We need an air-driven slit valve insert, meaning the gate and the actuator that works it, for builders of 300 mm wafer tools. It shuts the slot between the transfer chamber and a process chamber. I expect 300 a year and want a works cost under €3,000. We're a precision machining shop: no money for casting dies, and two fitters in the clean room.

The chamber is fixed. The slit is 50 mm high and 336 wide, centred 130 above the mounting face under the floor, with a smooth seat of 70 x 400 around it. The insert goes up through a 222 x 45 slot in the floor, with 10 mm corner radii. It gets four M8 threads on 258 x 53 and two 8 mm dowels 258 apart, 8 off the slot's centreline on the side away from the seat. The seat is 17.65 ± 0.15 from that centreline. Below the mounting face there's 360 mm of depth and 80 of thickness. Keep it under 16 kg, because one person holds it up while another bolts it. Air is 0.45 to 0.6 MPa on 6 mm tubes. The tool reads open and closed at 24 V through an 8-pin, 20 mm round connector.

Shut, it must hold 0.11 MPa from either side; it only opens once pressures are equal. The chamber runs at 1e-6 Pa, and nothing may slide in the vacuum, since particles kill wafers. The gate sees 150 °C, the rest 60 °C. Open, it has to leave the whole slit free. Each move should take 1.5 s at most, without banging. If the air fails while it's open or shut, it stays there. We want a million cycles before the vacuum parts need replacing, and the customer must be able to change the gate's seal from inside the chamber.

The designer's answer:

**What the gate has to feel**

I start at the seal. A rubber bead just outside the 50 x 336 slit, on 55.4 x 359.4 mm, encloses about 19,700 mm². At 0.11 MPa from the seat's side that is 2.2 kN trying to lift the gate. Squeezing the bead by 0.8 mm takes, I estimate, another 2.2 kN, or 2.7 N per mm of its 805 mm. The two don't simply add: pressure relieves part of the squeeze. I plan to close with 2.8 kN and expect up to 3.3 kN in the stem under back pressure, with 1.1 kN left on the bead. Those figures need a dummy seat to confirm them.

The gate is 60 x 364 mm, inside the 70 x 400 seat. Its top edge stands 160 above the mounting face and must drop below the slit's lower edge at 105, so the straight travel is 56.5 mm.

**Travel first, then press**

A gate that wedges itself shut while sliding would rub its seal along the seat. So the gate travels clear of the seat, and only then moves against it. A second cylinder could do the pressing, but its force goes when the air goes, and it adds seals and air lines to the cost. I use one piston for both: 56.5 mm of lift, then 11 mm in which a cam tilts the whole stem about a pivot. At the cam's crest the slope is zero, so seal load cannot drive the piston back.

The pivot lies 39 mm behind the mounting face, the gate's centre 169 mm ahead of it and the cam 73 mm behind. The cam rises 2.55 mm on a 25 mm radius, which tilts the stem 1.74° and moves the gate 5.1 mm. In travel the bead clears the seat by about 2 mm at its lower edge and 3 mm at its upper.

At 2.8 kN on the gate the cam must push with 2.8 x 169/73 = 6.5 kN. With plain sliding pins at a friction of 0.15, the cam and the guide that reacts its load would together drag with 2 x 0.15 x 6.5 = 1.95 kN. A 63 mm piston gives 1.40 kN at 0.45 MPa, so plain pins would stall. Needle rollers run in the cam slots, with another beside each one to pass its load to a guide rail. I estimate a piston demand of 1.0 to 1.15 kN. A 50 mm bore would give only 0.88 kN. The 63 mm bore leaves 3.5 mm of wall in a 70 mm thick block.

Four springs between crosshead and carrier, preloaded to about 220 N, keep the order right: everything travels together until bronze shoes on the pivot meet the ends of the rails, and only then does the crosshead go on into the cam.

**Crossing the vacuum wall**

A sliding stem seal is ruled out by the no-rubbing rule. A formed bellows moving a third of its length would be about 170 mm long when open, some 86 more than an edge-welded one, and I have only about 36 mm of depth to spare. So the bellows is edge-welded, 27 mm long when shut and 83.5 when open. The carrier's arms reach forward around it to put the pivot close to the bonnet; a pivot at the middle of the carrier's hub would lengthen the gate's lever from 169 to 211 mm.

**The load path**

At 3.3 kN each cam roller carries 3.8 kN, against a static rating of about 15 kN that I still have to check in the catalogue. Each bronze shoe carries 5.5 kN, about 24 MPa. The roller bears on a convex cam flank of 9 mm radius at about 1,300 MPa, so the carrier is case-hardened 16MnCr5. The rails are hardened 440C.

The stem is 35 mm 316LN, bored 16 mm from the air side. At the carrier's front face the moment is 3.3 kN x 191 mm = 630 N m, which gives 157 MPa against a yield of about 280. Stem, head and carrier give way under load, so the head is cut 0.75° toward the seat and the gate should come flat. A shim of 0.2 to 0.8 mm under the head's tongue sets the clamping force.

The gate is 6061 with its FKM bead vulcanised into a groove. Three vented screws and two dowels hold it. Gate and seal must come off from inside the chamber, and be fitted there too, the gate being longer than the floor slot. As drawn they can't: the dowels reach 7 mm into the gate, which when open has only 2 to 3 mm to the seat. They must become dowels that draw out through the back of the tongue, so that the gate can slide up and out. Its dowel slots let it grow when hot, and slits in the shim vent them.

**Staying put without air**

The atmosphere pushes on the bellows with about 0.101 MPa x 2,040 mm² = 207 N toward closed. When shut, the springs push the crosshead back. So I need a lock at each end. A flat bar on the crosshead runs into the cylinder block, where one spring-loaded pin drops into its hole when open and another behind its end when shut. The air that drives the piston away first lifts the pin. Backlash is about 0.5 mm. A 1.5 mm jet under each air elbow limits the speed to an estimated 0.08 m/s; urethane bumpers and buffers take the rest.

**Making 300 a year**

With no money for casting dies, I mill the bonnet, gate, head, side plates, crosshead and cylinder block from plate or bar. That asks for inside radii and pockets reached from few sides. Stem, piston, rod and pins are turned, and ground where they fit or seal. Carrier and rails are milled, hardened and ground, so they need stock on the working faces, and both cam slots are cut in one pass. Lock bar, shim, guards, striker and cover are laser-cut sheet, each of one thickness. The gate seal needs one aluminium mould. The bellows is a stack of stamped diaphragms, welded at their edges; its end rings are milled or turned, the shoes milled and the springs coiled. Rollers, O-rings, microswitches, connector, elbows and screws are bought.

**Putting it together**

The bellows is welded to its two rings and leak tested, then screwed to the bonnet. The carrier is shrunk on the stem, which goes through from behind and is screwed to the bellows collar. Shoes, springs, crosshead, pin and rollers follow. The side plates, with rails fitted, enter mortises in the bonnet and slide in over shoes and rollers. Then come the finger guards, and the cylinder, keyed into the plates with 0.2 mm of play so that the rod lines it up before it is bolted. Locks, striker, switches and wired cover go on next, and head, shim and gate last.

**Check against the brief**

- Chamber interfaces: met. The four holes, dowels and oblong seal suit the floor, and the 216 x 30 mm head passes the slot. Only 0.5 mm of land is left between the seal's groove and the slot's long edges, so those edges must stay crisp.
- Slit free when open: met at nominal sizes, by only 1.2 mm, or about 0.7 when the air is off and the lock's backlash is taken up. I took the short stroke over a bigger margin. The length tolerances from end cover to gate must still be added up; if they eat the 0.7, the stroke has to grow.
- Depth 360: met, 324 at the lower air elbow. Thickness 80: met, 70.
- Mass 16 kg: met, about 14 kg.
- 0.11 MPa from either side: the stem's 157 MPa stays below its yield of 280; sealing is to be tested. I estimate that the seat's ± 0.15 mm moves the closing force between 2.5 and 3.1 kN.
- 1e-6 Pa: to be tested with helium. Nothing sliding in vacuum: met; cam, rollers and grease are on the air side.
- 6 mm air tubes: met, with an elbow at each of the two ports.
- Closing on 0.45 MPa: 1.40 kN against my estimate of 1.15; to be tested.
- 150 °C at the gate, 60 °C elsewhere: materials chosen for it, to be tested.
- 1.5 s, no banging: 67.5 mm at 0.08 m/s is 0.84 s; to be tested.
- Holds without air: met at both ends. Air lost in mid stroke leaves the gate unlocked, and air must be restored first to the port that holds the present position.
- A million cycles: to be tested, the bellows above all. Each closing takes the stem from 0 to 133 MPa at the edge of its shrink fit, so I have to work out its fatigue there before release.
- Position signals: met, one switch for each end on the 8-pin connector.
- Seal change from inside: missed until the dowels are changed; then three screws and two dowels.
- €3,000: not costed, nor are the hours of the two fitters, who would build about six a week. The single cylinder, catalogue rollers, laser-cut sheet and absence of casting dies serve it.

design.py (build123d, millimetres) builds the pieces and their assembly, and ends with product, the parts list, where each made piece names the folder of its shop programs. Its other words: bodies: what moves as one, the first standing still; joins: how the copies of a body hold; joints: a tree, each at 0 in the pose drawn; after: joints that move first; stops: copies that meet at the end of a range; loops: pins that close a linkage; followers: pushed along until they touch; springs: their two ends; order: each copy with the way it comes from, and how far; show: about six seconds of the product at work; stands: false if it is held, hung or bolted down; mounted: what a wall, door or bench holds; along: threaded on before the wire is fixed; part_of: the larger machine; in_place: wound, tied or threaded where it sits; yearly: how many are made in a year; spec: the ratings, loads, sizes and flows of such a product; harnesses: wires and cables with their ends, holds and runs, cut to length; tolerances: datums, sizes and fits that matter, by piece. Part 1 of 2:

FILE: design.py
import math

from build123d import *


# Sizes ending in _X lie along the stem, from the bonnet's vacuum face; pairs are (across, up).
THICK = 70
AXIS = THICK / 2
LIFT, CLAMP = 56.5, 11  # straight travel, then cam travel
STROKE = LIFT + CLAMP
FIT, GLUE, PRESS = 0.04, 0.1, 0.03  # play of a slip fit and of a glued one; dowel holes are reamed under size
TENON_PLAY, FORK_PLAY = 0.08, 0.2  # of a rail in the bonnet; of the cylinder's keys, so that its rod can line it up
EDGE, LEAD, ROOT_R = 0.5, 0.8, 1  # chamfers; inside corners of hardened pieces
SEAL_SLOPE, SEAL_BLEND = math.tan(math.radians(20)), 1  # ISO 3601-2 lead-in for an O-ring, and the radius at its end
SIDES = (-1, 1)
PITCH = {2: 0.4, 3: 0.5, 4: 0.7, 5: 0.8, 6: 1, 8: 1.25}
CORE = {2: 1.6, 3: 2.5, 4: 3.3, 5: 4.2, 6: 5, 8: 6.8}
CLEAR = {3: 3.4, 4: 4.5, 5: 5.5, 6: 6.6, 8: 9}
CBORE = {4: 8, 5: 10, 6: 11, 8: 14}
CSINK = 2.24  # ISO 10642 head over thread

# Bonnet flange
BONNET_L, BONNET_T = 280, 22
BONNET_BORE = 43
MOUNT_HOLES, MOUNT_SINK = (258, 53), 9
LOCATOR_D, LOCATOR_Z, LOCATOR_H, LOCATOR_SLOT = 8, 8, 12, 11  # hole and slot for the chamber's dowels, off centre: it fits one way only
BUFFER_D, BUFFER_L, BUFFER_SUNK, BUFFER_Y = 6, 8, 2.3, 36  # they brake the carrier over its last 0.7
BONNET_SEAL, BONNET_CORD = (232, 50, 12), 3  # middle line of the O-ring
BONNET_GROOVE_W, BONNET_GROOVE_H = 4, 2.3
NEST, NEST_R, NEST_H = 64, 7, 9  # pocket for the bellows flange
FOOT_TAP, RING_TAP = 14, 6.2

# Gate, stem head and stem
GATE_X, GATE_L, GATE_W, GATE_T, GATE_CORNER = 100, 364, 60, 23, 4
GATE_BACK = 4  # above the stem's axis
GATE_LIP, GATE_GROOVE_W, GATE_GROOVE_H, BEAD_CORNER = 0.8, 4, 3, 14
GATE_SEAL = (GATE_W - 2 * GATE_LIP - GATE_GROOVE_W, GATE_L - 2 * GATE_LIP - GATE_GROOVE_W, BEAD_CORNER)  # middle line of the groove
BEAD_OUT, BEAD_ROOT, BEAD_R, BEAD_PROUD = 0.5, 2.4, 0.5, 0.8  # the crown lies 2.7 outside slit 300, squeezed 21% at the metal stop
VALLEY_IN, VALLEY_OUT = 2, 1  # room to bulge beside the bead
GATE_BOLT_X, GATE_BOLT_Y, GATE_TAP, GATE_SINK, GATE_WASHER_T = 125, (-80, 0, 80), 14, 5, 0.7
GATE_DOWEL_Y, GATE_DOWEL_D, GATE_DOWEL_L, GATE_SLOT_L, GATE_SLOT_H = (-100, 100), 6, 16, 9, 8  # the slots let the hot gate grow
GATE_SHIM_T = 0.5  # chosen from 0.2 to 0.8 on the test seat to set the clamping force
GATE_VENT_W = 2  # a slit in each end of the shim vents the gate's blind dowel slot
HEAD_X, HEAD_L, HEAD_W, HEAD_T, HEAD_WALL, TONGUE = 88, 216, 48, 30, 11.5, 8.5
HEAD_TOP = GATE_BACK + GATE_SHIM_T + TONGUE
TOE = 0.75  # degrees toward the seat, which pushes the gate back 1.9 and so lays it flat
STEM_D, STEM_BEVEL = 35, 30
STEM_BEVEL_L = (STEM_D / 2 - HEAD_TOP) / math.tan(math.radians(STEM_BEVEL))
SPIGOT, SPIGOT_Z, SPIGOT_L, SOCKET_H, VENT_D, VENT_Z = (28, 6), 4.5, 4, 4.5, 3, 2.2  # oblong: it keeps the gate level
SPIGOT_HELD = 0.01  # each flat of spigot and socket, plus or minus
HEAD_SCREWS, HEAD_SINK, HEAD_TAP, HEAD_WASHER_T = [(s * 7.5, -7) for s in SIDES], 6, 16, 0.8
SHRINK = 0.05  # of the carrier on the stem
HOLLOW_D, HOLLOW_L = 16, 150  # lightens the stem from its air side

# Side plates and rails
BODY_W, PLATE_T, FOOT_T, FOOT_OUT = 130, 18, 16, 17
PLATE_L = 223
KEY_W, KEY_R, FORK_R = 38, 6.5, 4.5  # each plate is forked over a key on the cylinder block
FOOT_HOLES, WASHER_T = (148, 55), 2
RAIL_L, RAIL_W, RAIL_T, RAIL_R, RAIL_SUNK, RAIL_END, RAIL_PLAY = 179, 54, 14, 7, 9, 5, 0.1
RAIL_Y = BODY_W / 2 - PLATE_T + RAIL_SUNK
RAIL_HOLES, RAIL_SINK = [(x, s * 21.5) for x in (-78, -160) for s in SIDES], 4.4
TENON_W, TENON_L, MORTISE_Y, MORTISE_L, MORTISE_H, MORTISE_R = 40, 3.8, 60, 40, 4, 2  # both rails register in the bonnet
LAP_HOLES, LAP_SINK, LAP_TAP = [(x, s * 27) for x in (-190, -214) for s in SIDES], 6.5, 15.5
ROLLER_D, ROLLER_W, ROLLER_HUB_D, ROLLER_HUB_W, PIN_D = 32, 14, 23, 15, 12  # sealed yoke roller NATV 12, 15 kN static
TRACK_L, TRACK_W, TRACK_R = RAIL_L - 2 * RAIL_END, ROLLER_D + 0.06, 3
SHOE_L, SHOE_W, SHOE_R, SHOE_FLANGE, SHOE_FLANGE_T, SHOE_PLAY = 24, 15, 3.5, 40, 1.4, 0.05
CHANNEL_W, CHANNEL_H = 26, 2.5  # clears the ends of the roller pin
PIVOT_X = -BONNET_T - RAIL_END - SHOE_L / 2
GUARD_Z, GUARD_GROOVE_W, GUARD_GROOVE_H, GUARD_PLAY, GUARD_HOLE = 32.9, 2.2, 3, 0.5, 7

# Bellows and end rings
BELLOWS_OD, BELLOWS_ID, BELLOWS_L, BELLOWS_FREE = 61, 41, 27, 72
RING_W, RING_T, RING_BOSS, RING_HOLES = NEST - 0.4, 7, 3, (51, 51)
LIP_T, LIP_GAP, LIP_ROOT = 0.8, 1.5, 57
RING_SEAL, RING_CORD, RING_GROOVE_W, RING_GROOVE_H = 45, 2.5, 3.3, 1.9
COLLAR_T, COLLAR_BORE, COLLAR_GROOVE_Z, COLLAR_HOLES = 11, STEM_D + 0.2, 5.5, (29, 36)
RING_X = NEST_H - BONNET_T
BELLOWS_X = RING_X - RING_T - RING_BOSS

# Carrier: a hub on the stem, two arms with trunnions ahead of it, two ears with cam slots behind
CARRIER_H, HUB_L, HUB_W, CARRIER_GAP, TRUNNION_D, TRUNNION_L = 52, 40, 76, 64, 16, 15
CARRIER_W = 2 * (RAIL_Y - RAIL_T - SHOE_FLANGE_T - 2 * SHOE_PLAY)
NOSE_H, NOSE_R, ARM_ROOT, EAR_END, EAR_R, EAR_GAP = 26, 10, 10, 5, 20, HUB_W - 2 * ROLLER_W
HUB_X = BELLOWS_X - BELLOWS_L - COLLAR_T
CARRIER_X = HUB_X - HUB_L

# Cam and crosshead
LEVER = 73  # pivot to cam roller
CAM_X = PIVOT_X - LEVER
TAIL_X = CAM_X - CLAMP - ROLLER_D / 2 - EAR_END
CAM_R, CAM_RUNOUT = 25, 0.5
CAM_RISE = CAM_R - math.sqrt(CAM_R**2 - CLAMP**2)
TILT = math.degrees(math.atan(CAM_RISE / (LEVER + CLAMP)))
CAM_SWEEP = math.degrees(math.asin(CLAMP / CAM_R))
YOKE_W, YOKE_H, YOKE_FRONT, YOKE_REAR = EAR_GAP + ROLLER_W - ROLLER_HUB_W, 55, 10, 21
BAR_T, CLIP_D, CLIP_T, CLIP_SLOT, CLIP_EDGE = 2.5, 11.5, 1, 1.1, 0.9  # DIN 471 groove
BAR_Y = YOKE_W / 2 + ROLLER_HUB_W + BAR_T / 2
CLIP_Y = BAR_Y + BAR_T / 2 + ROLLER_HUB_W
PIN_L = 2 * (CLIP_Y + CLIP_SLOT + CLIP_EDGE)
SPRING_OD, SPRING_WIRE, SPRING_FREE = 15, 1.6, 65  # preload 220 N, against 55 N of stem weight and bellows
SPRING_BORE, SPRING_DEEP = 16, 29
SPRING_X = CAM_X + YOKE_FRONT - SPRING_DEEP
SPRING_L = CARRIER_X - SPRING_X

# Cylinder
CYL_X, CYL_L, END_T, PAD_T = -310, 108, 6, 6
BORE, BORE_LEAD, PLUG_L = 63, 1.2, 6
END_GROOVE_D, END_GROOVE_W, END_GROOVE_Z = 59.8, 2.7, 3.2
END_HOLES, END_TAP, END_RECESS, PAD_HOLE = (84, 46), 12, 3.5, 12
PISTON_D, PISTON_T, PISTON_WEB, NUT_ROOM = 62.6, 16, 7, 25
SEAL_ROOT, SEAL_W, SEAL_Z = 57, 4.3, 5
WEAR_ROOT, WEAR_W, WEAR_GROOVE, WEAR_Z = 60, 4, 4.2, 11.6
BUMPER_OD, BUMPER_ID, BUMPER_T, BUMPER_SEAT, BUMPER_SUNK = 40, 26, 3, 41, 2
BORE_L = PLUG_L + PISTON_T + 2 * (BUMPER_T - BUMPER_SUNK) + STROKE
PISTON_X = CYL_X + PLUG_L + BUMPER_T - BUMPER_SUNK + STROKE
ROD_D, ROD_HOLE, STUB_D, STUB_L, STUB_THREAD = 16, 16.5, 10, 17, 12
ROD_LEADS = (1.2, 2)  # for the rod's O-ring, at the piston and at the crosshead
STUD_L, STUD_TAP, STUD_CORE, STUD_RUNOUT = 13, 14.5, 9, 2  # M10 x 1 into the crosshead
STUB_HOLE, STUB_SEAL_D, STUB_SEAL_H, STUB_LEAD = 10.1, 12.4, 2, 1
ROD_X = PISTON_X + PISTON_T - BUMPER_SUNK
ROD_L = CAM_X - YOKE_REAR - ROD_X
BUSH_D, BUSH_OVER, BUSH_L, GLAND_D, GLAND_W = 22, 0.045, 12, 20, 3.2  # ISO 2795 bush, s7 in H7
LAP_Z = -BONNET_T - PLATE_L - CYL_X
PORT_D, PORT_PITCH, PORT_CORE, PORT_TAP, PORT_DEEP = 9.73, 0.907, 8.8, 8, 11  # Rp1/8 (ISO 7-1)
ELBOW_H, ELBOW_REACH = 14, 21
PORT_Y, JET_D, JET_L, JET_TAP = BODY_W / 2 + 8, 1.5, 5, 6.5  # a jet under each elbow holds the speed to 0.08 m/s
DUCT_D, GALLERY_Y, GALLERY_UP, BLANK_TAP = CORE[5], 51, 10, 8
CLOSE_Z, OPEN_Z, CROSS_Z = 7.5, 33, BORE_L - 2.2
PORTS = {1: CLOSE_Z, -1: OPEN_Z}  # above and below the axis

# End locks: springs drop the pins into the lock bar; the air that drives the piston from that end lifts them
LOCKS = {1: 91, -1: 60.5}  # the open lock takes closing air, the closed lock opening air
LOCK_BORE, LOCK_DEEP, LOCK_TRAVEL, LOCK_HEAD_D, LOCK_HEAD_T, LOCK_BOSS, LOCK_SHANK = 28, 11.5, 4, 27.8, 7, 14, 10
LOCK_TIP, LOCK_TIP_ROOT, LOCK_CATCH, LOCK_TAP = 4, 5.4, 3, 5  # an M3 screw through the cover lifts the pin without air
LOCK_Y = BAR_Y + BAR_T / 2 - LOCK_CATCH
LOCK_L = PORT_Y - LOCK_TRAVEL - LOCK_Y
LOCK_SEALS = [(24.5, 2.7, LOCK_L - LOCK_HEAD_T / 2), (7.5, 2, 15)]  # root, width and place of the head's and the shank's groove
LOCK_SPRING_OD, LOCK_SPRING_WIRE, LOCK_SPRING_FREE, LOCK_POCKET, LOCK_SEAT = 18, 1.8, 24.5, 19, 4  # 67 to 100 N, against 25 N of seal drag
LOCK_COVER_L, LOCK_COVER_T, LOCK_COVER_SEAT, LOCK_HOLES, LOCK_COVER_TAP = 64, 11, 8.5, (28, 56), 11.5
LOCK_COVER_Z = CYL_L - LOCK_COVER_L / 2
LOCK_SPRING_L = LOCK_SEAT + LOCK_TRAVEL + LOCK_COVER_SEAT
DUCTS = [(1, CLOSE_Z, BORE / 2 - 3), (-1, CROSS_Z, BORE / 2 - 3), (-1, OPEN_Z, GALLERY_Y), *[(up, z, GALLERY_Y) for up, z in LOCKS.items()]]
BAR_W, BAR_EYE, BAR_WAY, BAR_HOLE = 11.5, 20, 12, 6  # either pin has 0.5 of backlash
BAR_L = CAM_X - CYL_X - LOCKS[-1] - BAR_HOLE / 2
BAR_HOLE_X = CYL_X + LOCKS[1] + STROKE - CAM_X

# Switch cover and what it hides
COVER_X, COVER_L, COVER_H, COVER_T, COVER_SEAM = -170.5, 161, 23, 1, 0.2
COVER_END_W = THICK - 2 * (COVER_T + COVER_SEAM)
COVER_FEET = {1: (10, COVER_END_W), -1: (14, 61)}  # length and width, at each end
COVER_SCREW_X, COVER_SCREW_Z = (-84.5, -256.5), 24.5
COVER_Y = BODY_W / 2 + COVER_H
POINTER_X, POINTER_Z, WINDOW_L, WINDOW_W, TICK_L, TICK_W, TICK_H = -98, 18, 74, 5, 3, 0.6, 0.3
SOCKET_X, SOCKET_Z, SOCKET_D, SOCKET_PCD, EARTH_X = -170.5, -18, 20, 11, -142
SHEET_T, TAG_T, SOCKET_NUT_T, CUP_Z = 2, 0.3, 3, -12
STRIKER_X, STRIKER_W, STRIKER_EDGE, STRIKER_RAMP = CAM_X + 5.5, 26, 12, (6, 3.5)
STRIKER_ROOT, STRIKER_HOLES, STRIKER_TAP, WAY_W = -6, (-9, 0), 7, 6
WAY = (STRIKER_X - STROKE / 2 + BONNET_T, YOKE_H / 2 + 0.5)
WAY_L = STROKE + STRIKER_W + WAY_W
SWITCH_T, SWITCH_HOLES, SWITCH_HINGE, SWITCH_PRESSED, SWITCH_LEAD = 6.4, 9.5, (-8.6, 7.6), 14.4, 1.2
LEVER_L, LEVER_RISE, LEVER_WHEEL, LEVER_FREE, LEVER_DOWN = 16, 3.4, 4.8, 12.5, 8.9
SWITCH_Z = STRIKER_EDGE - SWITCH_PRESSED
TRAY_L, TRAY_W, TRAY_T, TRAY_OFF = 40, 22, 4, -9
TRAY_SLOTS, TRAY_SET = [(-20, -4.5), (-20, 4.5)], 4  # the plate slides to set the trip point and swings to set the overtravel
SWITCH_Y = BODY_W / 2 + TRAY_T + SWITCH_T / 2
POINTER_D, POINTER_BODY, POINTER_TIP, POINTER_TAP = 4, 6, 3, 7
POINTER_L = COVER_Y - SWITCH_Y - SHEET_T / 2
SWITCH_X = {1: STRIKER_X - SWITCH_LEAD, -1: STRIKER_X - STROKE + SWITCH_LEAD}  # closed, open
TRAY_SCREWS = [(x + end * u, SWITCH_Z + v) for end, x in SWITCH_X.items() for u, v in TRAY_SLOTS]
COVER_SCREWS = [(x, s * COVER_SCREW_Z) for x in COVER_SCREW_X for s in SIDES]
TICKS = [(POINTER_X - COVER_X - travel, POINTER_Z - (WINDOW_W + TICK_L) / 2) for travel in (0, STROKE)]
CONTACTS = [tuple(p.position)[:2] for p in PolarLocations(SOCKET_PCD / 2, 7, -180 / 7, -360)] + [(0, 0)]  # numbered 1 to 7 clockwise from the key and 8 in the middle
TERMINALS = {"COM": -8, "NO": 0.8, "NC": 8}
LUG_END, LUG_L, LUG_W, LUG_EYE, CUP_D, CUP_L = -9.3, 6.4, 3.2, 1.6, 1, 2.5  # solder lugs of the switches, solder cups of the connector

# Wiring: along the cover's lower wall, away from the striker; plug pair and spare length lie at the cylinder's end
TRUNK_Z, P_CLIP_X = -29, (-132, -192)
P_CLIP_D, P_CLIP_W, P_CLIP_T, P_CLIP_GAP, P_CLIP_REACH, P_CLIP_HOLE, P_WASHER_T = 3, 10, 1.2, 0.2, 9.5, 4.4, 0.8
P_CLIP_R, P_CLIP_H = P_CLIP_D / 2 + P_CLIP_T, 2 * P_CLIP_T + P_CLIP_GAP
P_CLIP_SCREWS = [(x, TRUNK_Z + P_CLIP_REACH) for x in P_CLIP_X]
INLINE_X, INLINE_OFF, INLINE_Z, BUNDLE_D = -212, 4, -2, 3.4
SADDLE_X, SADDLE_W, SADDLE_T, SADDLE_H, SADDLE_BRIDGE, SADDLE_SLOT = -202, 19, 1.5, 4.5, 8, (4, 2)
SADDLE_Z = 2 * COVER_T + SADDLE_W / 2 - AXIS  # the tie mount butts against the bend of the cover's lower wall
TAG_BEND, TAG_TAIL, TAG_W, TAG_EYE, TAG_RISE, EARTH_WASHER_T = 4.5, 7.5, 3, 1.4, 45, 1
OPEN_PAIR_WAY = [(-171, 4, -16.5), (-178, 1.5, -17), (-182, 1.5, -25)]  # along, off the side plate, up: flat on the plate, round the connector's cups
CUP_WAY = [(-173, 6, -23), (-181, 8, -25)]  # away from the open switch's lugs, and over its pair
LOOP_WAY = [(-242, 12, 0), (-227, 8, 27)]  # long enough to plug in with the cover held off

UP = (Align.CENTER, Align.CENTER, Align.MIN)
DOWN = (Align.CENTER, Align.CENTER, Align.MAX)


def corners(across, up):
    return [(a * across / 2, b * up / 2) for a in SIDES for b in SIDES]


def drilled(d, depth):
    Cylinder(d / 2, depth, align=DOWN, mode=Mode.SUBTRACT)


def tapped(m, depth):
    drilled(m, depth)
    drilled(CORE[m], depth + 2.5 * PITCH[m])


def seal_bore(d, depth, lead=BORE_LEAD, slope=math.tan(math.radians(30))):
    drilled(d, depth)
    Cone(d / 2, d / 2 + lead * slope, lead, align=DOWN, mode=Mode.SUBTRACT)


def counterbored(m, sink):
    CounterBoreHole(CLEAR[m] / 2, CBORE[m] / 2, sink)


def flank(x, y, z):
    """A place on the +x or -x side of a piece, looking outward."""
    return Location((x, y, z), (0, math.copysign(90, x), 0))


def make_ring(outer, inner, height):
    with BuildPart() as ring:
        Cylinder(outer / 2, height, align=UP)
        Hole(inner / 2)
    return ring.part


def make_frame(line, width, height):
    """A band of one width along a rounded rectangle."""
    a, b, r = line
    with BuildPart() as band:
        with BuildSketch():
            RectangleRounded(a + width, b + width, r + width / 2)
            RectangleRounded(a - width, b - width, r - width / 2, mode=Mode.SUBTRACT)
        extrude(amount=height)
    return band.part


def mortises():
    with BuildSketch() as pockets, Locations([(s * MORTISE_Y, 0) for s in SIDES]):
        RectangleRounded(MORTISE_L, TENON_W, MORTISE_R)
    return pockets.sketch


def make_bonnet_flange():
    with BuildPart() as bonnet:
        Box(BONNET_L, THICK, BONNET_T, align=UP)
        chamfer(bonnet.edges().filter_by(Axis.Z), EDGE)
        chamfer(bonnet.edges().filter_by(Plane.XY), EDGE)
        extrude(Pos(Z=BONNET_T) * mortises(), -MORTISE_H, mode=Mode.SUBTRACT)
        chamfer(bonnet.faces().sort_by(Axis.Z)[-1].inner_wires().edges(), EDGE)
        with BuildSketch():
            with Locations((MOUNT_HOLES[0] / 2, LOCATOR_Z)):
                Circle(LOCATOR_D / 2)
            with Locations((-MOUNT_HOLES[0] / 2, LOCATOR_Z)):
                SlotOverall(LOCATOR_SLOT, LOCATOR_D)
        extrude(amount=LOCATOR_H, mode=Mode.SUBTRACT)
        Hole(BONNET_BORE / 2)
        add(make_frame(BONNET_SEAL, BONNET_GROOVE_W, BONNET_GROOVE_H), mode=Mode.SUBTRACT)
        with BuildSketch(Plane.XY.offset(BONNET_T)):
            RectangleRounded(NEST, NEST, NEST_R)
        extrude(amount=-NEST_H, mode=Mode.SUBTRACT)
        with Locations((0, 0, BONNET_T)):
            with Locations(corners(*MOUNT_HOLES)):
                counterbored(8, MOUNT_SINK)
            with Locations(corners(*FOOT_HOLES)):
                tapped(8, FOOT_TAP)
            with Locations([(s * BUFFER_Y, 0) for s in SIDES]):
                drilled(BUFFER_D + GLUE, BUFFER_SUNK)
        with Locations((0, 0, BONNET_T - NEST_H)), Locations(corners(*RING_HOLES)):
            tapped(4, RING_TAP)
    return bonnet.part


def make_buffer():
    with BuildPart() as buffer:
        Cylinder(BUFFER_D / 2, BUFFER_L, align=UP)
    return buffer.part


def gate_outline():
    with BuildSketch() as outline:
        Rectangle(GATE_W, GATE_L)
        chamfer(outline.vertices(), GATE_CORNER)
    return outline.sketch


def make_gate():
    with BuildPart() as gate:
        extrude(gate_outline(), GATE_T)
        add(make_frame(GATE_SEAL, GATE_GROOVE_W, GATE_GROOVE_H), mode=Mode.SUBTRACT)
        row = Plane((GATE_BOLT_X - GATE_X - GATE_W / 2, 0, GATE_T))
        with Locations(row), Locations([(0, y) for y in GATE_BOLT_Y]):
            tapped(6, GATE_TAP)
        with BuildSketch(row), Locations([(0, y) for y in GATE_DOWEL_Y]):
            SlotOverall(GATE_SLOT_L, GATE_DOWEL_D + FIT, rotation=90)
        extrude(amount=-GATE_SLOT_H, mode=Mode.SUBTRACT)
    return gate.part


def make_gate_seal():
    half, crown = GATE_GROOVE_W / 2, BEAD_R - BEAD_PROUD
    with BuildSketch() as line:
        RectangleRounded(*GATE_SEAL)
    with BuildPart() as seal:
        with BuildSketch(Plane.XZ), Locations((GATE_SEAL[0] / 2, 0)):
            Polygon((-half, VALLEY_IN), (BEAD_OUT, VALLEY_IN), (BEAD_OUT, VALLEY_OUT), (half, VALLEY_OUT),
                    (half, GATE_GROOVE_H), (-half, GATE_GROOVE_H), align=None)
            with Locations((BEAD_OUT, 0)):
                Polygon((-BEAD_R, crown), (BEAD_R, crown), (BEAD_ROOT / 2, VALLEY_IN), (-BEAD_ROOT / 2, VALLEY_IN), align=None)
            with Locations((BEAD_OUT, crown)):
                Circle(BEAD_R)
        sweep(path=line.wire())
    return seal.part


def make_gate_shim():
    with BuildPart() as shim:
        Box(HEAD_X + HEAD_W - GATE_X, HEAD_L, GATE_SHIM_T, align=(Align.MIN, Align.CENTER, Align.MIN))
        with Locations([(GATE_BOLT_X - GATE_X, y) for y in GATE_BOLT_Y + GATE_DOWEL_Y]):
            Hole(CLEAR[6] / 2)
        with Locations([(GATE_BOLT_X - GATE_X, s * HEAD_L / 2) for s in SIDES]):
            Box(GATE_VENT_W, HEAD_L - 2 * max(GATE_DOWEL_Y), GATE_SHIM_T, align=UP, mode=Mode.SUBTRACT)
    return shim.part


def spigot(play=0):
    with BuildSketch() as oblong, Locations((0, SPIGOT_Z)):
        SlotOverall(SPIGOT[0] - play, SPIGOT[1] - play)
    return oblong.sketch


def make_stem_head():
    rear = Plane(Rot(Y=-TOE) * Plane((0, 0, 0), (0, -1, 0), (-1, 0, 0)).location)
    with BuildPart() as head:
        with Locations((0, 0, HEAD_TOP)):
            Box(2 * HEAD_W, HEAD_L, TONGUE, align=DOWN)
            Box(2 * HEAD_WALL, HEAD_L, HEAD_T, align=DOWN)
        chamfer(head.edges().group_by(Axis.Z)[-1], LEAD)
        split(bisect_by=rear, keep=Keep.BOTTOM)
        with Locations([(GATE_BOLT_X - HEAD_X, y, HEAD_TOP) for y in GATE_BOLT_Y]):
            counterbored(6, GATE_SINK)
        with Locations([(GATE_BOLT_X - HEAD_X, y) for y in GATE_DOWEL_Y]):
            Hole((GATE_DOWEL_D - PRESS) / 2)
        extrude(rear * spigot(), -SOCKET_H, mode=Mode.SUBTRACT)
        with Locations(rear), Locations((0, VENT_Z)):
            drilled(VENT_D, HEAD_WALL + 1)  # vents the socket
        with Locations(rear.location * Pos(Z=-HEAD_WALL) * Rot(Y=180)), Locations(HEAD_SCREWS):
            counterbored(8, HEAD_SINK)
    return head.part


def make_stem():
    length, r, seat = HEAD_X - CARRIER_X, (STEM_D - FIT) / 2, (STEM_D + SHRINK) / 2
    with BuildPart() as stem:
        with BuildSketch(Plane.XZ) as half:
            Polygon((0, 0), (seat, 0), (seat, HUB_L), (r, HUB_L + 1), (r, length), (0, length), align=None)
            chamfer([half.vertices().group_by(Axis.Y)[end].sort_by(Axis.X)[-1] for end in (0, -1)], LEAD)
        revolve(axis=Axis.Z)
        with BuildSketch(Plane.YZ):
            Polygon((HEAD_TOP, length), (STEM_D / 2, length - STEM_BEVEL_L), (STEM_D / 2, length), align=None)
        extrude(amount=r, both=True, mode=Mode.SUBTRACT)
        extrude(Pos(Z=length) * spigot(FIT), SPIGOT_L)
        Cylinder(HOLLOW_D / 2, HOLLOW_L, align=UP, mode=Mode.SUBTRACT)
        with Locations((0, 0, length)), Locations(HEAD_SCREWS):
            tapped(8, HEAD_TAP)
    return stem.part


def make_bellows():
    return make_ring(BELLOWS_OD, BELLOWS_ID, BELLOWS_L)  # a stack of edge-welded diaphragms


def make_bellows_flange():
    with BuildPart() as ring:
        with BuildSketch():
            RectangleRounded(RING_W, RING_W, NEST_R)
        extrude(amount=RING_T)
        Cylinder(BELLOWS_OD / 2, RING_T + RING_BOSS, align=UP)
        with Locations((0, 0, RING_T + RING_BOSS - LIP_T - LIP_GAP)):
            add(make_ring(BELLOWS_OD, LIP_ROOT, LIP_GAP), mode=Mode.SUBTRACT)
        add(make_ring(RING_SEAL + 2 * RING_GROOVE_W, RING_SEAL, RING_GROOVE_H), mode=Mode.SUBTRACT)
        Hole(BONNET_BORE / 2)
        with Locations(corners(*RING_HOLES)):
            Hole(CLEAR[4] / 2)
    return ring.part


def make_bellows_collar():
    with BuildPart() as collar:
        add(make_ring(BELLOWS_OD, COLLAR_BORE, COLLAR_T))
        with Locations((0, 0, LIP_T)):
            add(make_ring(BELLOWS_OD, LIP_ROOT, LIP_GAP), mode=Mode.SUBTRACT)
        with Locations((0, 0, COLLAR_GROOVE_Z)):
            Cylinder(STEM_D / 2 + RING_GROOVE_H, RING_GROOVE_W, mode=Mode.SUBTRACT)
        with Locations((0, 0, COLLAR_T)), Locations(corners(*COLLAR_HOLES)):
            tapped(4, RING_TAP)
    return collar.part


def carrier_outline():
    """Seen from the side, about the pivot."""
    with BuildSketch() as outline:
        upper = [(SHOE_L / 2, NOSE_H / 2), (HUB_X - PIVOT_X, CARRIER_H / 2), (TAIL_X - PIVOT_X, CARRIER_H / 2)]
        Polygon(*upper, *[(x, -z) for x, z in reversed(upper)], align=None)
        fillet(outline.vertices().sort_by(Axis.X)[2:], NOSE_R)
        fillet(outline.vertices().group_by(Axis.X)[0], EAR_R)
    return outline.sketch


def cam_slot():
    """The roller lifts the ear along an arc, and stops on its crest."""
    with BuildLine() as path:
        ThreePointArc([(-LEVER - x, CAM_R - math.sqrt(CAM_R**2 - x**2)) for x in (-CAM_RUNOUT, CLAMP / 2, CLAMP)])
    with BuildSketch() as slot:
        SlotArc(path.edge(), TRACK_W)
    return slot.sketch


def make_carrier():
    front, rear = HUB_X - PIVOT_X, CARRIER_X - PIVOT_X
    with BuildPart() as room:
        Cylinder(CARRIER_GAP / 2, HUB_L, align=UP)
        fillet(room.edges().sort_by(Axis.Z)[0], ROOT_R)
    with BuildPart() as carrier:
        extrude(carrier_outline(), CARRIER_W / 2, both=True)
        Cylinder((TRUNNION_D - FIT) / 2, CARRIER_W + 2 * TRUNNION_L)
        rims = carrier.edges().filter_by(lambda edge: edge.is_closed).sort_by(Axis.Z)
        fillet(rims[1:3], ROOT_R)
        with BuildSketch(Plane.XZ):
            with Locations((rear - LEVER / 2, 0)):
                RectangleRounded(LEVER, EAR_GAP, ROOT_R)
            with Locations([(front - ARM_ROOT - LEVER, s * HUB_W) for s in SIDES]):
                RectangleRounded(2 * LEVER, HUB_W, ROOT_R)
        extrude(amount=CARRIER_H, both=True, mode=Mode.SUBTRACT)
        extrude(cam_slot(), HUB_W, both=True, mode=Mode.SUBTRACT)
        with Locations(Location((front, 0, 0), (0, 90, 0))):
            add(room, mode=Mode.SUBTRACT)
            drilled(STEM_D, HUB_L)
            with Locations(corners(*COLLAR_HOLES)):
                drilled(CLEAR[4], HUB_L)
    return carrier.part


def make_pivot_shoe():
    """Slides in the track; its flange guides the carrier sideways."""
    with BuildPart() as shoe:
        for width, height in ((SHOE_FLANGE, SHOE_FLANGE_T), (ROLLER_D, SHOE_W)):
            with BuildSketch():
                RectangleRounded(SHOE_L, width, SHOE_R)
            extrude(amount=height)
        with Locations(Rot(X=180)):
            CounterSinkHole(TRUNNION_D / 2, TRUNNION_D / 2 + ROOT_R, counter_sink_angle=90)
    return shoe.part


def make_crosshead():
    with BuildPart() as yoke:
        with Locations((0, 0, YOKE_FRONT)):
            Box(YOKE_W, YOKE_H, YOKE_FRONT + YOKE_REAR, align=DOWN)
            with Locations(corners(*COLLAR_HOLES)):
                drilled(SPRING_BORE, SPRING_DEEP)
        with Locations(Location((0, 0, -YOKE_REAR), (180, 0, 0))):
            drilled(STUB_D + EDGE, STUD_RUNOUT)
            drilled(STUB_D, STUD_TAP)
            drilled(STUD_CORE, YOKE_REAR)
        with Locations(flank(YOKE_W / 2, 0, 0)):
            Hole(PIN_D / 2)
        with Locations([Location((0, YOKE_H / 2, STRIKER_X + x - CAM_X), (-90, 0, 0)) for x in STRIKER_HOLES]):
            tapped(3, STRIKER_TAP)
    return yoke.part


def make_roller_pin():
    """Each end takes a cam roller and, next to it, the track roller that bears its load."""
    with BuildPart() as pin:
        Cylinder((PIN_D - FIT / 2) / 2, PIN_L)
        with Locations([(0, 0, s * (CLIP_Y + CLIP_SLOT / 2) - CLIP_SLOT / 2) for s in SIDES]):
            add(make_ring(PIN_D, CLIP_D, CLIP_SLOT), mode=Mode.SUBTRACT)
    return pin.part


def make_spring():
    return make_ring(SPRING_OD, SPRING_OD - 2 * SPRING_WIRE, SPRING_L)  # centred on a collar screw's head


def track():
    with BuildSketch() as slot:
        with Locations((-RAIL_L / 2, 0)):
            Rectangle(TRACK_L, TRACK_W)
        fillet(slot.vertices().group_by(Axis.X)[-1], TRACK_R)
        fillet(slot.vertices().group_by(Axis.X)[0], NOSE_R)
    return slot.sketch


def rail_shoulders():
    """What is cut away on each side of the tenon."""
    with BuildSketch() as waste, Locations([(RAIL_R, s * ((TENON_W - TENON_PLAY) / 2 + RAIL_R)) for s in SIDES]):
        RectangleRounded(2 * RAIL_R, 2 * RAIL_R, EDGE)
    return waste.sketch


def rail_outline(stock=0):
    with BuildSketch() as outline:
        with Locations(((TENON_L - RAIL_L) / 2, 0)):
            Rectangle(RAIL_L + TENON_L, RAIL_W - RAIL_PLAY + 2 * stock)
        fillet(outline.vertices().group_by(Axis.X)[0], RAIL_R)
    return outline.sketch


def make_guide_rail():
    with BuildPart() as rail:
        extrude(rail_outline() - track() - rail_shoulders(), RAIL_T)
        with Locations((0, 0, RAIL_T)), Locations(RAIL_HOLES):
            counterbored(4, RAIL_SINK)
        floors = rail.faces().filter_by(Plane.XY).group_by(Axis.Z)[1]
        fillet([floor.outer_wire().edge() for floor in floors], EDGE)
    return rail.part


def rail_pocket():
    """Open toward the bonnet, on which the rail's end bears."""
    with BuildSketch() as pocket:
        with Locations((RAIL_R - RAIL_L / 2, 0)):
            RectangleRounded(RAIL_L + 2 * RAIL_R + 0.4, RAIL_W, RAIL_R)
    return pocket.sketch


def plate_fork():
    with BuildSketch() as fork, Locations((-PLATE_L, 0)):
        RectangleRounded(2 * (CYL_L - LAP_Z + FORK_R), KEY_W + FORK_PLAY, FORK_R)
    return fork.sketch


def plate_outline():
    with BuildSketch() as outline:
        Rectangle(PLATE_L, THICK, align=(Align.MAX, Align.CENTER))
        add(plate_fork(), mode=Mode.SUBTRACT)
        fillet(outline.vertices().group_by(Axis.X)[0].sort_by(Axis.Y)[1:3], KEY_R + EDGE)
    return outline.sketch


def pin_channel():
    with BuildSketch() as channel, Locations((CAM_X - STROKE / 2 + BONNET_T, 0)):
        SlotCenterToCenter(STROKE, CHANNEL_W)
    return channel.sketch


def make_side_plate():
    with BuildPart() as plate:
        extrude(plate_outline(), -PLATE_T)
        with Locations((-FOOT_T / 2, 0)):
            Box(FOOT_T, THICK, FOOT_OUT, align=UP)
        with BuildSketch(Plane.XY.offset(-PLATE_T)):
            add(rail_pocket())
        extrude(amount=RAIL_SUNK, mode=Mode.SUBTRACT)
        extrude(Pos(Z=-PLATE_T) * pin_channel(), RAIL_SUNK + CHANNEL_H, mode=Mode.SUBTRACT)
        with Locations([(-PLATE_L / 2, s * GUARD_Z, -PLATE_T) for s in SIDES]):
            Box(PLATE_L, GUARD_GROOVE_W, GUARD_GROOVE_H, align=UP, mode=Mode.SUBTRACT)
        with Locations(RAIL_HOLES):
            Hole(4 / 2)
        with Locations(LAP_HOLES):
            counterbored(6, LAP_SINK)
        with Locations([flank(0, s * FOOT_HOLES[1] / 2, (FOOT_HOLES[0] - BODY_W) / 2) for s in SIDES]):
            drilled(CLEAR[8], FOOT_T)
    return plate.part


def make_slotted_side_plate():
    with BuildPart() as plate:
        add(make_side_plate())
        with BuildSketch(), Locations(WAY):
            SlotOverall(WAY_L, WAY_W)
        extrude(amount=-PLATE_T, mode=Mode.SUBTRACT)
        for m, places in ((4, TRAY_SCREWS + P_CLIP_SCREWS), (3, COVER_SCREWS[:2])):
            with Locations((BONNET_T, 0)), Locations(places):
                Hole(m / 2)
    return plate.part


def make_guard():
    """Keeps fingers out of the crosshead's way."""
    front, rear = -BONNET_T, CYL_X + CYL_L
    with BuildPart() as guard:
        with Locations(((front + rear) / 2, 0)):
            Box(front - rear - GUARD_PLAY, BODY_W - 2 * (PLATE_T - GUARD_GROOVE_H) - GUARD_PLAY, SHEET_T, align=UP)
        with Locations([(STRIKER_X + x, 0) for x in STRIKER_HOLES]):
            Hole(GUARD_HOLE / 2)
    return guard.part


def make_cylinder_block():
    lap = BODY_W / 2 - PLATE_T
    with BuildPart() as block:
        Box(BODY_W, THICK, CYL_L, align=UP)
        for s in SIDES:
            with BuildSketch(Plane.YZ.offset(s * lap)), Locations([(up * KEY_W, LAP_Z + CYL_L / 2) for up in SIDES]):
                RectangleRounded(KEY_W, CYL_L, KEY_R)
            extrude(amount=s * PLATE_T, mode=Mode.SUBTRACT)
        Box(PORT_Y, KEY_W, CYL_L, align=(Align.MIN, Align.CENTER, Align.MIN))
        with Locations(Rot(X=180)):
            seal_bore(BORE, BORE_L)
            with Locations(corners(*END_HOLES)):
                tapped(5, END_TAP)
        with Locations((0, 0, CYL_L)):
            CounterBoreHole(ROD_HOLE / 2, GLAND_D / 2, BUSH_L + GLAND_W)
            drilled(BUSH_D, BUSH_L)
        with Locations((BAR_Y, 0)):
            Hole(BAR_WAY / 2)
        with Locations([flank(s * lap, z, x - BONNET_T - CYL_X) for s in SIDES for x, z in LAP_HOLES]):
            tapped(6, LAP_TAP)
        with Locations([flank(-BODY_W / 2, z, x - CYL_X) for x, z in COVER_SCREWS[2:]]):
            tapped(3, STRIKER_TAP)
        for up, z in PORTS.items():
            with Locations(flank(PORT_Y, up * GALLERY_UP, z)):
                drilled(PORT_D, PORT_TAP)
                drilled(PORT_CORE, PORT_DEEP)
                drilled(5, PORT_DEEP + JET_TAP)
            with Locations((GALLERY_Y, up * GALLERY_UP, CYL_L)):
                drilled(6, BLANK_TAP)
                drilled(CORE[6], CYL_L - z + DUCT_D)
            with Locations(flank(PORT_Y, 0, LOCKS[up])):
                seal_bore(LOCK_BORE, LOCK_DEEP)
                with Locations((0, 0, -LOCK_DEEP)):
                    seal_bore(LOCK_SHANK, PORT_Y - LOCK_DEEP - BAR_Y)
        for up, z, end in DUCTS:
            with Locations(flank(PORT_Y, up * GALLERY_UP, z)):
                drilled(DUCT_D, PORT_Y - end)
        with Locations(flank(PORT_Y - LOCK_DEEP, -GALLERY_UP, CROSS_Z)):
            tapped(6, BLANK_TAP)
        with Locations([flank(PORT_Y, up, LOCK_COVER_Z + along) for up, along in corners(*LOCK_HOLES)]):
            tapped(4, LOCK_COVER_TAP)
    return block.part


def lock_bar_outline():
    with BuildSketch() as outline:
        Circle(BAR_EYE / 2)
        RectangleRounded(BAR_L, BAR_W, ROOT_R, align=(Align.MAX, Align.CENTER))
        Circle(PIN_D / 2 + 0.1, mode=Mode.SUBTRACT)
        with Locations((BAR_HOLE_X, 0)):
            Circle(BAR_HOLE / 2, mode=Mode.SUBTRACT)
    return outline.sketch


def make_lock_bar():
    with BuildPart() as bar:
        extrude(lock_bar_outline(), BAR_T)
    return bar.part


def make_lock_pin():
    with BuildPart() as pin:
        Cone(LOCK_TIP / 2, LOCK_TIP_ROOT / 2, LOCK_TRAVEL, align=UP)
        with Locations((0, 0, LOCK_L)):
            Cylinder((LOCK_SHANK - FIT) / 2, LOCK_L - LOCK_TRAVEL, align=DOWN)
            Cylinder(LOCK_BOSS / 2, LOCK_DEEP - LOCK_TRAVEL, align=DOWN)
            Cylinder(LOCK_HEAD_D / 2, LOCK_HEAD_T, align=DOWN)
            drilled(LOCK_POCKET, LOCK_SEAT)
            tapped(3, LOCK_SEAT + LOCK_TAP)
        for root, width, z in LOCK_SEALS:
            with Locations((0, 0, z - width / 2)):
                add(make_ring(LOCK_BORE, root, width), mode=Mode.SUBTRACT)
    return pin.part


def make_closed_lock_spring():
    return make_ring(LOCK_SPRING_OD, LOCK_SPRING_OD - 2 * LOCK_SPRING_WIRE, LOCK_SPRING_L)


def make_open_lock_spring():
    return make_ring(LOCK_SPRING_OD, LOCK_SPRING_OD - 2 * LOCK_SPRING_WIRE, LOCK_SPRING_L - LOCK_CATCH)


def make_lock_cover():
    with BuildPart() as cover:
        Box(LOCK_COVER_L, KEY_W, LOCK_COVER_T, align=UP)
        with Locations(Rot(X=180)), Locations([(z - LOCK_COVER_Z, 0) for z in LOCKS.values()]):
            CounterBoreHole(CLEAR[4] / 2, LOCK_POCKET / 2, LOCK_COVER_SEAT)
        with Locations(corners(*reversed(LOCK_HOLES))):
            Hole(CLEAR[4] / 2)
    return cover.part


def make_end_cover():
    with BuildPart() as cover:
        Box(BODY_W, THICK, END_T, align=DOWN)
        Cylinder(BORE / 2 - FIT, PLUG_L, align=UP)
        with Locations((0, 0, END_GROOVE_Z - END_GROOVE_W / 2)):
            add(make_ring(BORE, END_GROOVE_D, END_GROOVE_W), mode=Mode.SUBTRACT)
        with Locations((0, 0, PLUG_L)):
            drilled(NUT_ROOM, END_RECESS)
        with Locations((BAR_Y, 0)):
            Hole(BAR_WAY / 2 + EDGE)
        with Locations(Location((0, 0, -END_T), (180, 0, 0))), Locations(corners(*END_HOLES)):
            CounterSinkHole(CLEAR[5] / 2, 5 * CSINK / 2, counter_sink_angle=90)
    return cover.part


def make_end_pad():
    with BuildPart() as pad:
        Box(BODY_W, THICK, PAD_T, align=UP)
        with Locations(corners(*END_HOLES)):
            Hole(PAD_HOLE / 2)
    return pad.part


def make_piston():
    with BuildPart() as piston:
        Cylinder(PISTON_D / 2, PISTON_T, align=UP)
        chamfer(piston.edges().filter_by(GeomType.CIRCLE), EDGE)
        for root, width, z in ((SEAL_ROOT, SEAL_W, SEAL_Z), (WEAR_ROOT, WEAR_GROOVE, WEAR_Z)):
            with Locations((0, 0, z - width / 2)):
                add(make_ring(BORE, root, width), mode=Mode.SUBTRACT)
        with Locations((0, 0, PISTON_T)):
            drilled(BUMPER_SEAT, BUMPER_SUNK)
            with Locations((0, 0, -BUMPER_SUNK)):
                seal_bore(STUB_SEAL_D, STUB_LEAD + STUB_SEAL_H, STUB_LEAD, SEAL_SLOPE)
        throat = PISTON_T - BUMPER_SUNK - STUB_LEAD
        fillet(piston.edges().filter_by(GeomType.CIRCLE).sort_by_distance((STUB_SEAL_D / 2, 0, throat))[0], SEAL_BLEND)
        with Locations(Rot(X=180)):
            drilled(BUMPER_SEAT, BUMPER_SUNK)
            drilled(NUT_ROOM, PISTON_T - BUMPER_SUNK - PISTON_WEB)
        Hole(STUB_HOLE / 2)
    return piston.part


def make_bumper():
    return make_ring(BUMPER_OD, BUMPER_ID, BUMPER_T)


def make_piston_rod():
    r, (rear, front) = (ROD_D - FIT) / 2, ROD_LEADS
    with BuildPart() as rod:
        with BuildSketch(Plane.XZ) as half:
            Polygon((0, 0), (r - rear * SEAL_SLOPE, 0), (r, rear), (r, ROD_L - front), (r - front * SEAL_SLOPE, ROD_L), (0, ROD_L), align=None)
            fillet(half.vertices().group_by(Axis.X)[-1], SEAL_BLEND)
        revolve(axis=Axis.Z)
        Cylinder(STUB_D / 2, STUB_L, align=DOWN)
        Cylinder(STUB_D / 2, ROD_L + STUD_L, align=UP)
        rims = rod.edges().filter_by(GeomType.CIRCLE).sort_by(Axis.Z)
        chamfer([rims[0], rims[-1]], LEAD)
    return rod.part

def cover_holes():
    with BuildSketch() as holes, Locations((-COVER_X, 0)):
        with Locations((POINTER_X - STROKE / 2, POINTER_Z)):
            SlotOverall(WINDOW_L, WINDOW_W)
        with Locations((SOCKET_X, SOCKET_Z)):
            Circle(SOCKET_D / 2 + 0.1)
        with Locations(COVER_SCREWS + [(EARTH_X, SOCKET_Z)]):
            Circle(CLEAR[3] / 2 + 0.1)
    return holes.sketch


def make_switch_cover():
    t, half, wall = COVER_T, COVER_L / 2, COVER_H - 2 * COVER_T
    with BuildPart() as cover:
        with BuildSketch(Plane.XZ) as hat:
            Polygon((0, COVER_H - t), (half - t, COVER_H - t), (half - t, 0), (half + 2 * t, 0),
                    (half + 2 * t, t), (half, t), (half, COVER_H), (0, COVER_H), align=None)
            for x, y, r in ((half, COVER_H, 2 * t), (half - t, COVER_H - t, t), (half - t, 0, 2 * t), (half, t, t)):
                fillet(hat.vertices().sort_by_distance((x, y))[0], r)
            mirror(about=Plane.YZ)
        extrude(amount=COVER_END_W / 2, both=True)
        with Locations([(0, s * THICK / 2, wall) for s in SIDES]):  # corner reliefs
            Box(COVER_L, 4 * t, 2 * t, align=UP, mode=Mode.SUBTRACT)
        with BuildSketch(Plane.YZ):
            RectangleRounded(THICK, 2 * COVER_H, 2 * t)
            RectangleRounded(THICK - 2 * t, 2 * (COVER_H - t), t, mode=Mode.SUBTRACT)
            split(bisect_by=Plane.ZX)
        extrude(amount=half - 2 * t, both=True)
        with Locations([(0, s * (THICK - t) / 2) for s in SIDES]):
            Box(COVER_L, t, wall, align=UP)
        for end, (length, width) in COVER_FEET.items():
            with Locations((end * (half + (length + t) / 2), 0)):
                Box(length - t, width, t, align=UP)
        extrude(cover_holes(), COVER_H, mode=Mode.SUBTRACT)
        with Locations((0, 0, COVER_H)), Locations(TICKS):
            Box(TICK_W, TICK_L, TICK_H, align=DOWN, mode=Mode.SUBTRACT)
    return cover.part


def make_striker():
    t, reach, drop = SHEET_T, SWITCH_Y + SHEET_T / 2, YOKE_H / 2 - STRIKER_EDGE
    with BuildPart() as striker:
        with BuildSketch(Plane.YZ) as angle:
            Polygon((-STRIKER_ROOT, 0), (-STRIKER_ROOT, t), (-reach, t), (-reach, -drop), (t - reach, -drop), (t - reach, 0), align=None)
            fillet(angle.vertices().sort_by_distance((-reach, t))[0], 2 * t)
            fillet(angle.vertices().sort_by_distance((t - reach, 0))[0], t)
        extrude(amount=STRIKER_W / 2, both=True)
        with BuildSketch(Plane.XZ.offset(reach)):
            x, (run, rise) = STRIKER_W / 2, STRIKER_RAMP
            Polygon((x - run, -drop), (x, -drop), (x, rise - drop), align=None)
            mirror(about=Plane.YZ)
            with Locations((POINTER_X - STRIKER_X, POINTER_Z - YOKE_H / 2)):
                Circle(CLEAR[3] / 2)
        extrude(amount=-t, mode=Mode.SUBTRACT)
        with Locations([(x, 0) for x in STRIKER_HOLES]):
            Hole(CLEAR[3] / 2)
    return striker.part


def make_indicator_pin():
    with BuildPart() as pin:
        Cylinder(POINTER_BODY / 2, POINTER_L - POINTER_TIP, align=UP)
        Cylinder(POINTER_D / 2, POINTER_L, align=UP)
        chamfer(pin.edges().sort_by(Axis.Z)[-1], LEAD)
        with Locations(Rot(X=180)):
            tapped(3, POINTER_TAP)
    return pin.part


def switch_plate_outline():
    with BuildSketch() as outline:
        with Locations((TRAY_OFF, 0)):
            RectangleRounded(TRAY_L, TRAY_W, 2)
        with Locations(TRAY_SLOTS):
            SlotCenterToCenter(TRAY_SET, CLEAR[4], mode=Mode.SUBTRACT)
    return outline.sketch


def make_switch_plate():
    with BuildPart() as tray:
        extrude(switch_plate_outline(), TRAY_T)
        with GridLocations(SWITCH_HOLES, 0, 2, 1):
            Hole(2 / 2)
    return tray.part


# Bought parts


def make_socket(flats, depth):
    with BuildPart() as key:
        with BuildSketch():
            RegularPolygon(flats / 2, 6, major_radius=False)
        extrude(amount=-depth)
    return key.part


def make_cap_screw(m, length, high=None, vent=0):
    head, key = {4: (7, 3), 5: (8.5, 4), 6: (10, 5), 8: (13, 6)}[m]
    high = high or m
    with BuildPart() as screw:
        Cylinder(head / 2, high, align=UP)
        chamfer(screw.edges().sort_by(Axis.Z)[-1], m / 12)
        Cylinder(m / 2, length, align=DOWN)
        with Locations((0, 0, high)):
            add(make_socket(key, 0.55 * high), mode=Mode.SUBTRACT)
        if vent:
            Hole(vent / 2)
    return screw.part


def make_sunk_screw(m, length):
    with BuildPart() as screw:
        Cone(m / 2, m * CSINK / 2, m * (CSINK - 1) / 2, align=DOWN)
        Cylinder(m / 2, length, align=DOWN)
        add(make_socket(0.6 * m, 0.44 * m), mode=Mode.SUBTRACT)
    return screw.part


def make_pan_screw(m, length):
    head, high = {2: (4, 1.6), 3: (5.6, 2.4)}[m]
    with BuildPart() as screw:
        Cylinder(head / 2, high, align=UP)
        fillet(screw.edges().sort_by(Axis.Z)[-1], high / 2)
        Cylinder(m / 2, length, align=DOWN)
        with Locations((0, 0, high)), PolarLocations(0, 2, angular_range=180):
            Box(m, m / 4, high / 2, align=DOWN, mode=Mode.SUBTRACT)
    return screw.part


def make_button_screw(m, length):
    with BuildPart() as screw:
        Cylinder(0.95 * m, 0.55 * m, align=UP)
        fillet(screw.edges().sort_by(Axis.Z)[-1], 0.45 * m)
        Cylinder(m / 2, length, align=DOWN)
        with Locations((0, 0, 0.55 * m)):
            add(make_socket(2 * m / 3, m / 3), mode=Mode.SUBTRACT)
    return screw.part


def make_set_screw(m, length, jet=0):
    with BuildPart() as screw:
        Cylinder(m / 2, length, align=DOWN)
        add(make_socket(m / 2, 2), mode=Mode.SUBTRACT)
        if jet:
            Hole(jet / 2)
    return screw.part


def make_nut(m, flats, high):
    with BuildPart() as nut:
        with BuildSketch():
            RegularPolygon(flats / 2, 6, major_radius=False)
        extrude(amount=high)
        Hole(m / 2)
    return nut.part


def make_dowel(d, length):
    with BuildPart() as pin:
        Cylinder(d / 2, length, align=UP)
        chamfer(pin.edges().filter_by(GeomType.CIRCLE), EDGE)
    return pin.part


def make_roller():
    with BuildPart() as roller, Locations((0, 0, ROLLER_HUB_W / 2)):
        Cylinder(ROLLER_D / 2, ROLLER_W)
        Cylinder(ROLLER_HUB_D / 2, ROLLER_HUB_W)
        Hole(PIN_D / 2)
    return roller.part


def make_circlip():
    with BuildPart() as clip:
        with BuildSketch():
            with Locations((0, 0.4)):
                Circle(7.2)
            with Locations([(s * 3.4, -6.5) for s in SIDES]):
                Circle(1.7)
                Circle(0.85, mode=Mode.SUBTRACT)
            Circle(CLIP_D / 2, mode=Mode.SUBTRACT)
            Rectangle(3.3, PIN_D, align=(Align.CENTER, Align.MAX), mode=Mode.SUBTRACT)
        extrude(amount=CLIP_T)
    return clip.part


def make_o_ring(bore, cord):
    with BuildPart() as ring:
        Torus((bore + cord) / 2, cord / 2)
    return ring.part


def make_bonnet_o_ring():
    slack = BONNET_GROOVE_W - BONNET_CORD  # it is stretched onto the groove's inner wall
    a, b, r = BONNET_SEAL
    with BuildSketch() as line:
        RectangleRounded(a - slack, b - slack, r - slack / 2)
    with BuildPart() as ring:
        with BuildSketch(Plane.XZ), Locations(((a - slack) / 2, 0)):
            Circle(BONNET_CORD / 2)
        sweep(path=line.wire())
    return ring.part


def make_wear_ring():
    with BuildPart() as ring:
        add(make_ring(BORE - 2 * FIT, WEAR_ROOT, WEAR_W))
        with Locations((0, BORE / 2)):
            Box(2, BORE - SEAL_ROOT, WEAR_W, align=UP, mode=Mode.SUBTRACT)
    return ring.part


def make_elbow():
    with BuildPart() as elbow:
        add(make_nut(4.2, 13, 5))
        Cylinder(PORT_D / 2, 6, align=DOWN)
        Cylinder(6.4, 20.4, align=UP)
        fillet(elbow.edges().sort_by(Axis.Z)[-1], 2)
        with Locations(flank(0, 0, ELBOW_H)):
            Cylinder(6, 18.5, align=UP)
            Cylinder(5, ELBOW_REACH, align=UP)
            Cylinder(3, ELBOW_REACH, align=UP, mode=Mode.SUBTRACT)
        with Locations((0, 0, 16)):
            drilled(4.2, 22)
    return elbow.part


def make_connector_shell():
    with BuildPart() as shell:
        Cylinder(SOCKET_D / 2, 18)
        Cylinder(12, 2, align=UP)
        chamfer(shell.edges().sort_by(Axis.Z)[-1], EDGE)
        Hole(8.5)
        with Locations((8.5, 0, 1)):
            Cylinder(1, 7, align=UP)  # key
    return shell.part


def make_connector_insert():
    with BuildPart() as insert:
        with Locations((0, 0, 1)):
            Cylinder(8.5, 10, align=DOWN)
        with Locations(CONTACTS):
            Hole(0.75)
    return insert.part


def make_connector_pins():
    with BuildPart() as pins:
        with Locations((0, 0, CUP_Z)), Locations(CONTACTS):
            Cylinder(0.75, 18, align=UP)
            Cylinder(CUP_D / 2, CUP_L, align=UP, mode=Mode.SUBTRACT)
    return pins.part


def make_switch_case():
    with BuildPart() as case:
        with Locations((0, 2.2)):
            Box(19.8, 10.2, SWITCH_T)
        with GridLocations(SWITCH_HOLES, 0, 2, 1):
            Hole(2.35 / 2)
        with Locations(SWITCH_HINGE):
            Cylinder(0.65, 3.8, mode=Mode.SUBTRACT)
    return case.part


def make_switch_terminals():
    with BuildPart() as tabs:
        with Locations([(x, LUG_END + LUG_L / 2) for x in TERMINALS.values()]):
            Box(0.5, LUG_L, LUG_W)
        with Locations(flank(0, LUG_END + LUG_W / 2, 0)):
            Hole(LUG_EYE / 2)
    return tabs.part


def make_switch_lever():
    with BuildPart() as lever:
        Cylinder(0.6, 3.6)
        with Locations((LEVER_L / 2, 0)):
            Box(LEVER_L, 0.3, 3.6)
        with Locations((LEVER_L, LEVER_RISE / 2)):
            Box(2, LEVER_RISE + 0.3, 3.6)
        with Locations((LEVER_L, LEVER_RISE)):
            Cylinder(LEVER_WHEEL / 2, 3)
    return lever.part


def make_solder_tag():
    with BuildPart() as tag:
        with BuildSketch():
            Circle(2.75)
            Rectangle(TAG_BEND, TAG_W, align=(Align.MAX, Align.CENTER))
            Circle(1.6, mode=Mode.SUBTRACT)
        extrude(amount=TAG_T)
        with BuildSketch(Plane(TAG_TIP)) as tail:
            Rectangle(TAG_TAIL, TAG_W, align=(Align.MIN, Align.CENTER))
            fillet(tail.vertices().group_by(Axis.X)[0], 1)
            with Locations((TAG_W / 2, 0)):
                Circle(TAG_EYE / 2, mode=Mode.SUBTRACT)
        extrude(amount=TAG_T)
    return tag.part


def make_wire_clip():
    """The bundle runs along x, and the legs point to +y."""
    end = P_CLIP_REACH + P_CLIP_W / 2
    with BuildPart() as clip:
        with BuildSketch(Plane.YZ):
            Rectangle(end, P_CLIP_H, align=Align.MIN)
            with Locations((0, P_CLIP_R)):
                Circle(P_CLIP_R)
                Circle(P_CLIP_D / 2, mode=Mode.SUBTRACT)
            with Locations((0, P_CLIP_T)):
                Rectangle(end, P_CLIP_GAP, align=Align.MIN, mode=Mode.SUBTRACT)
        extrude(amount=P_CLIP_W / 2, both=True)
        fillet(clip.edges().filter_by(Axis.Z).group_by(Axis.Y)[-1], 0.4 * P_CLIP_W)
        with Locations((0, P_CLIP_REACH)):
            Hole(P_CLIP_HOLE / 2)
    return clip.part
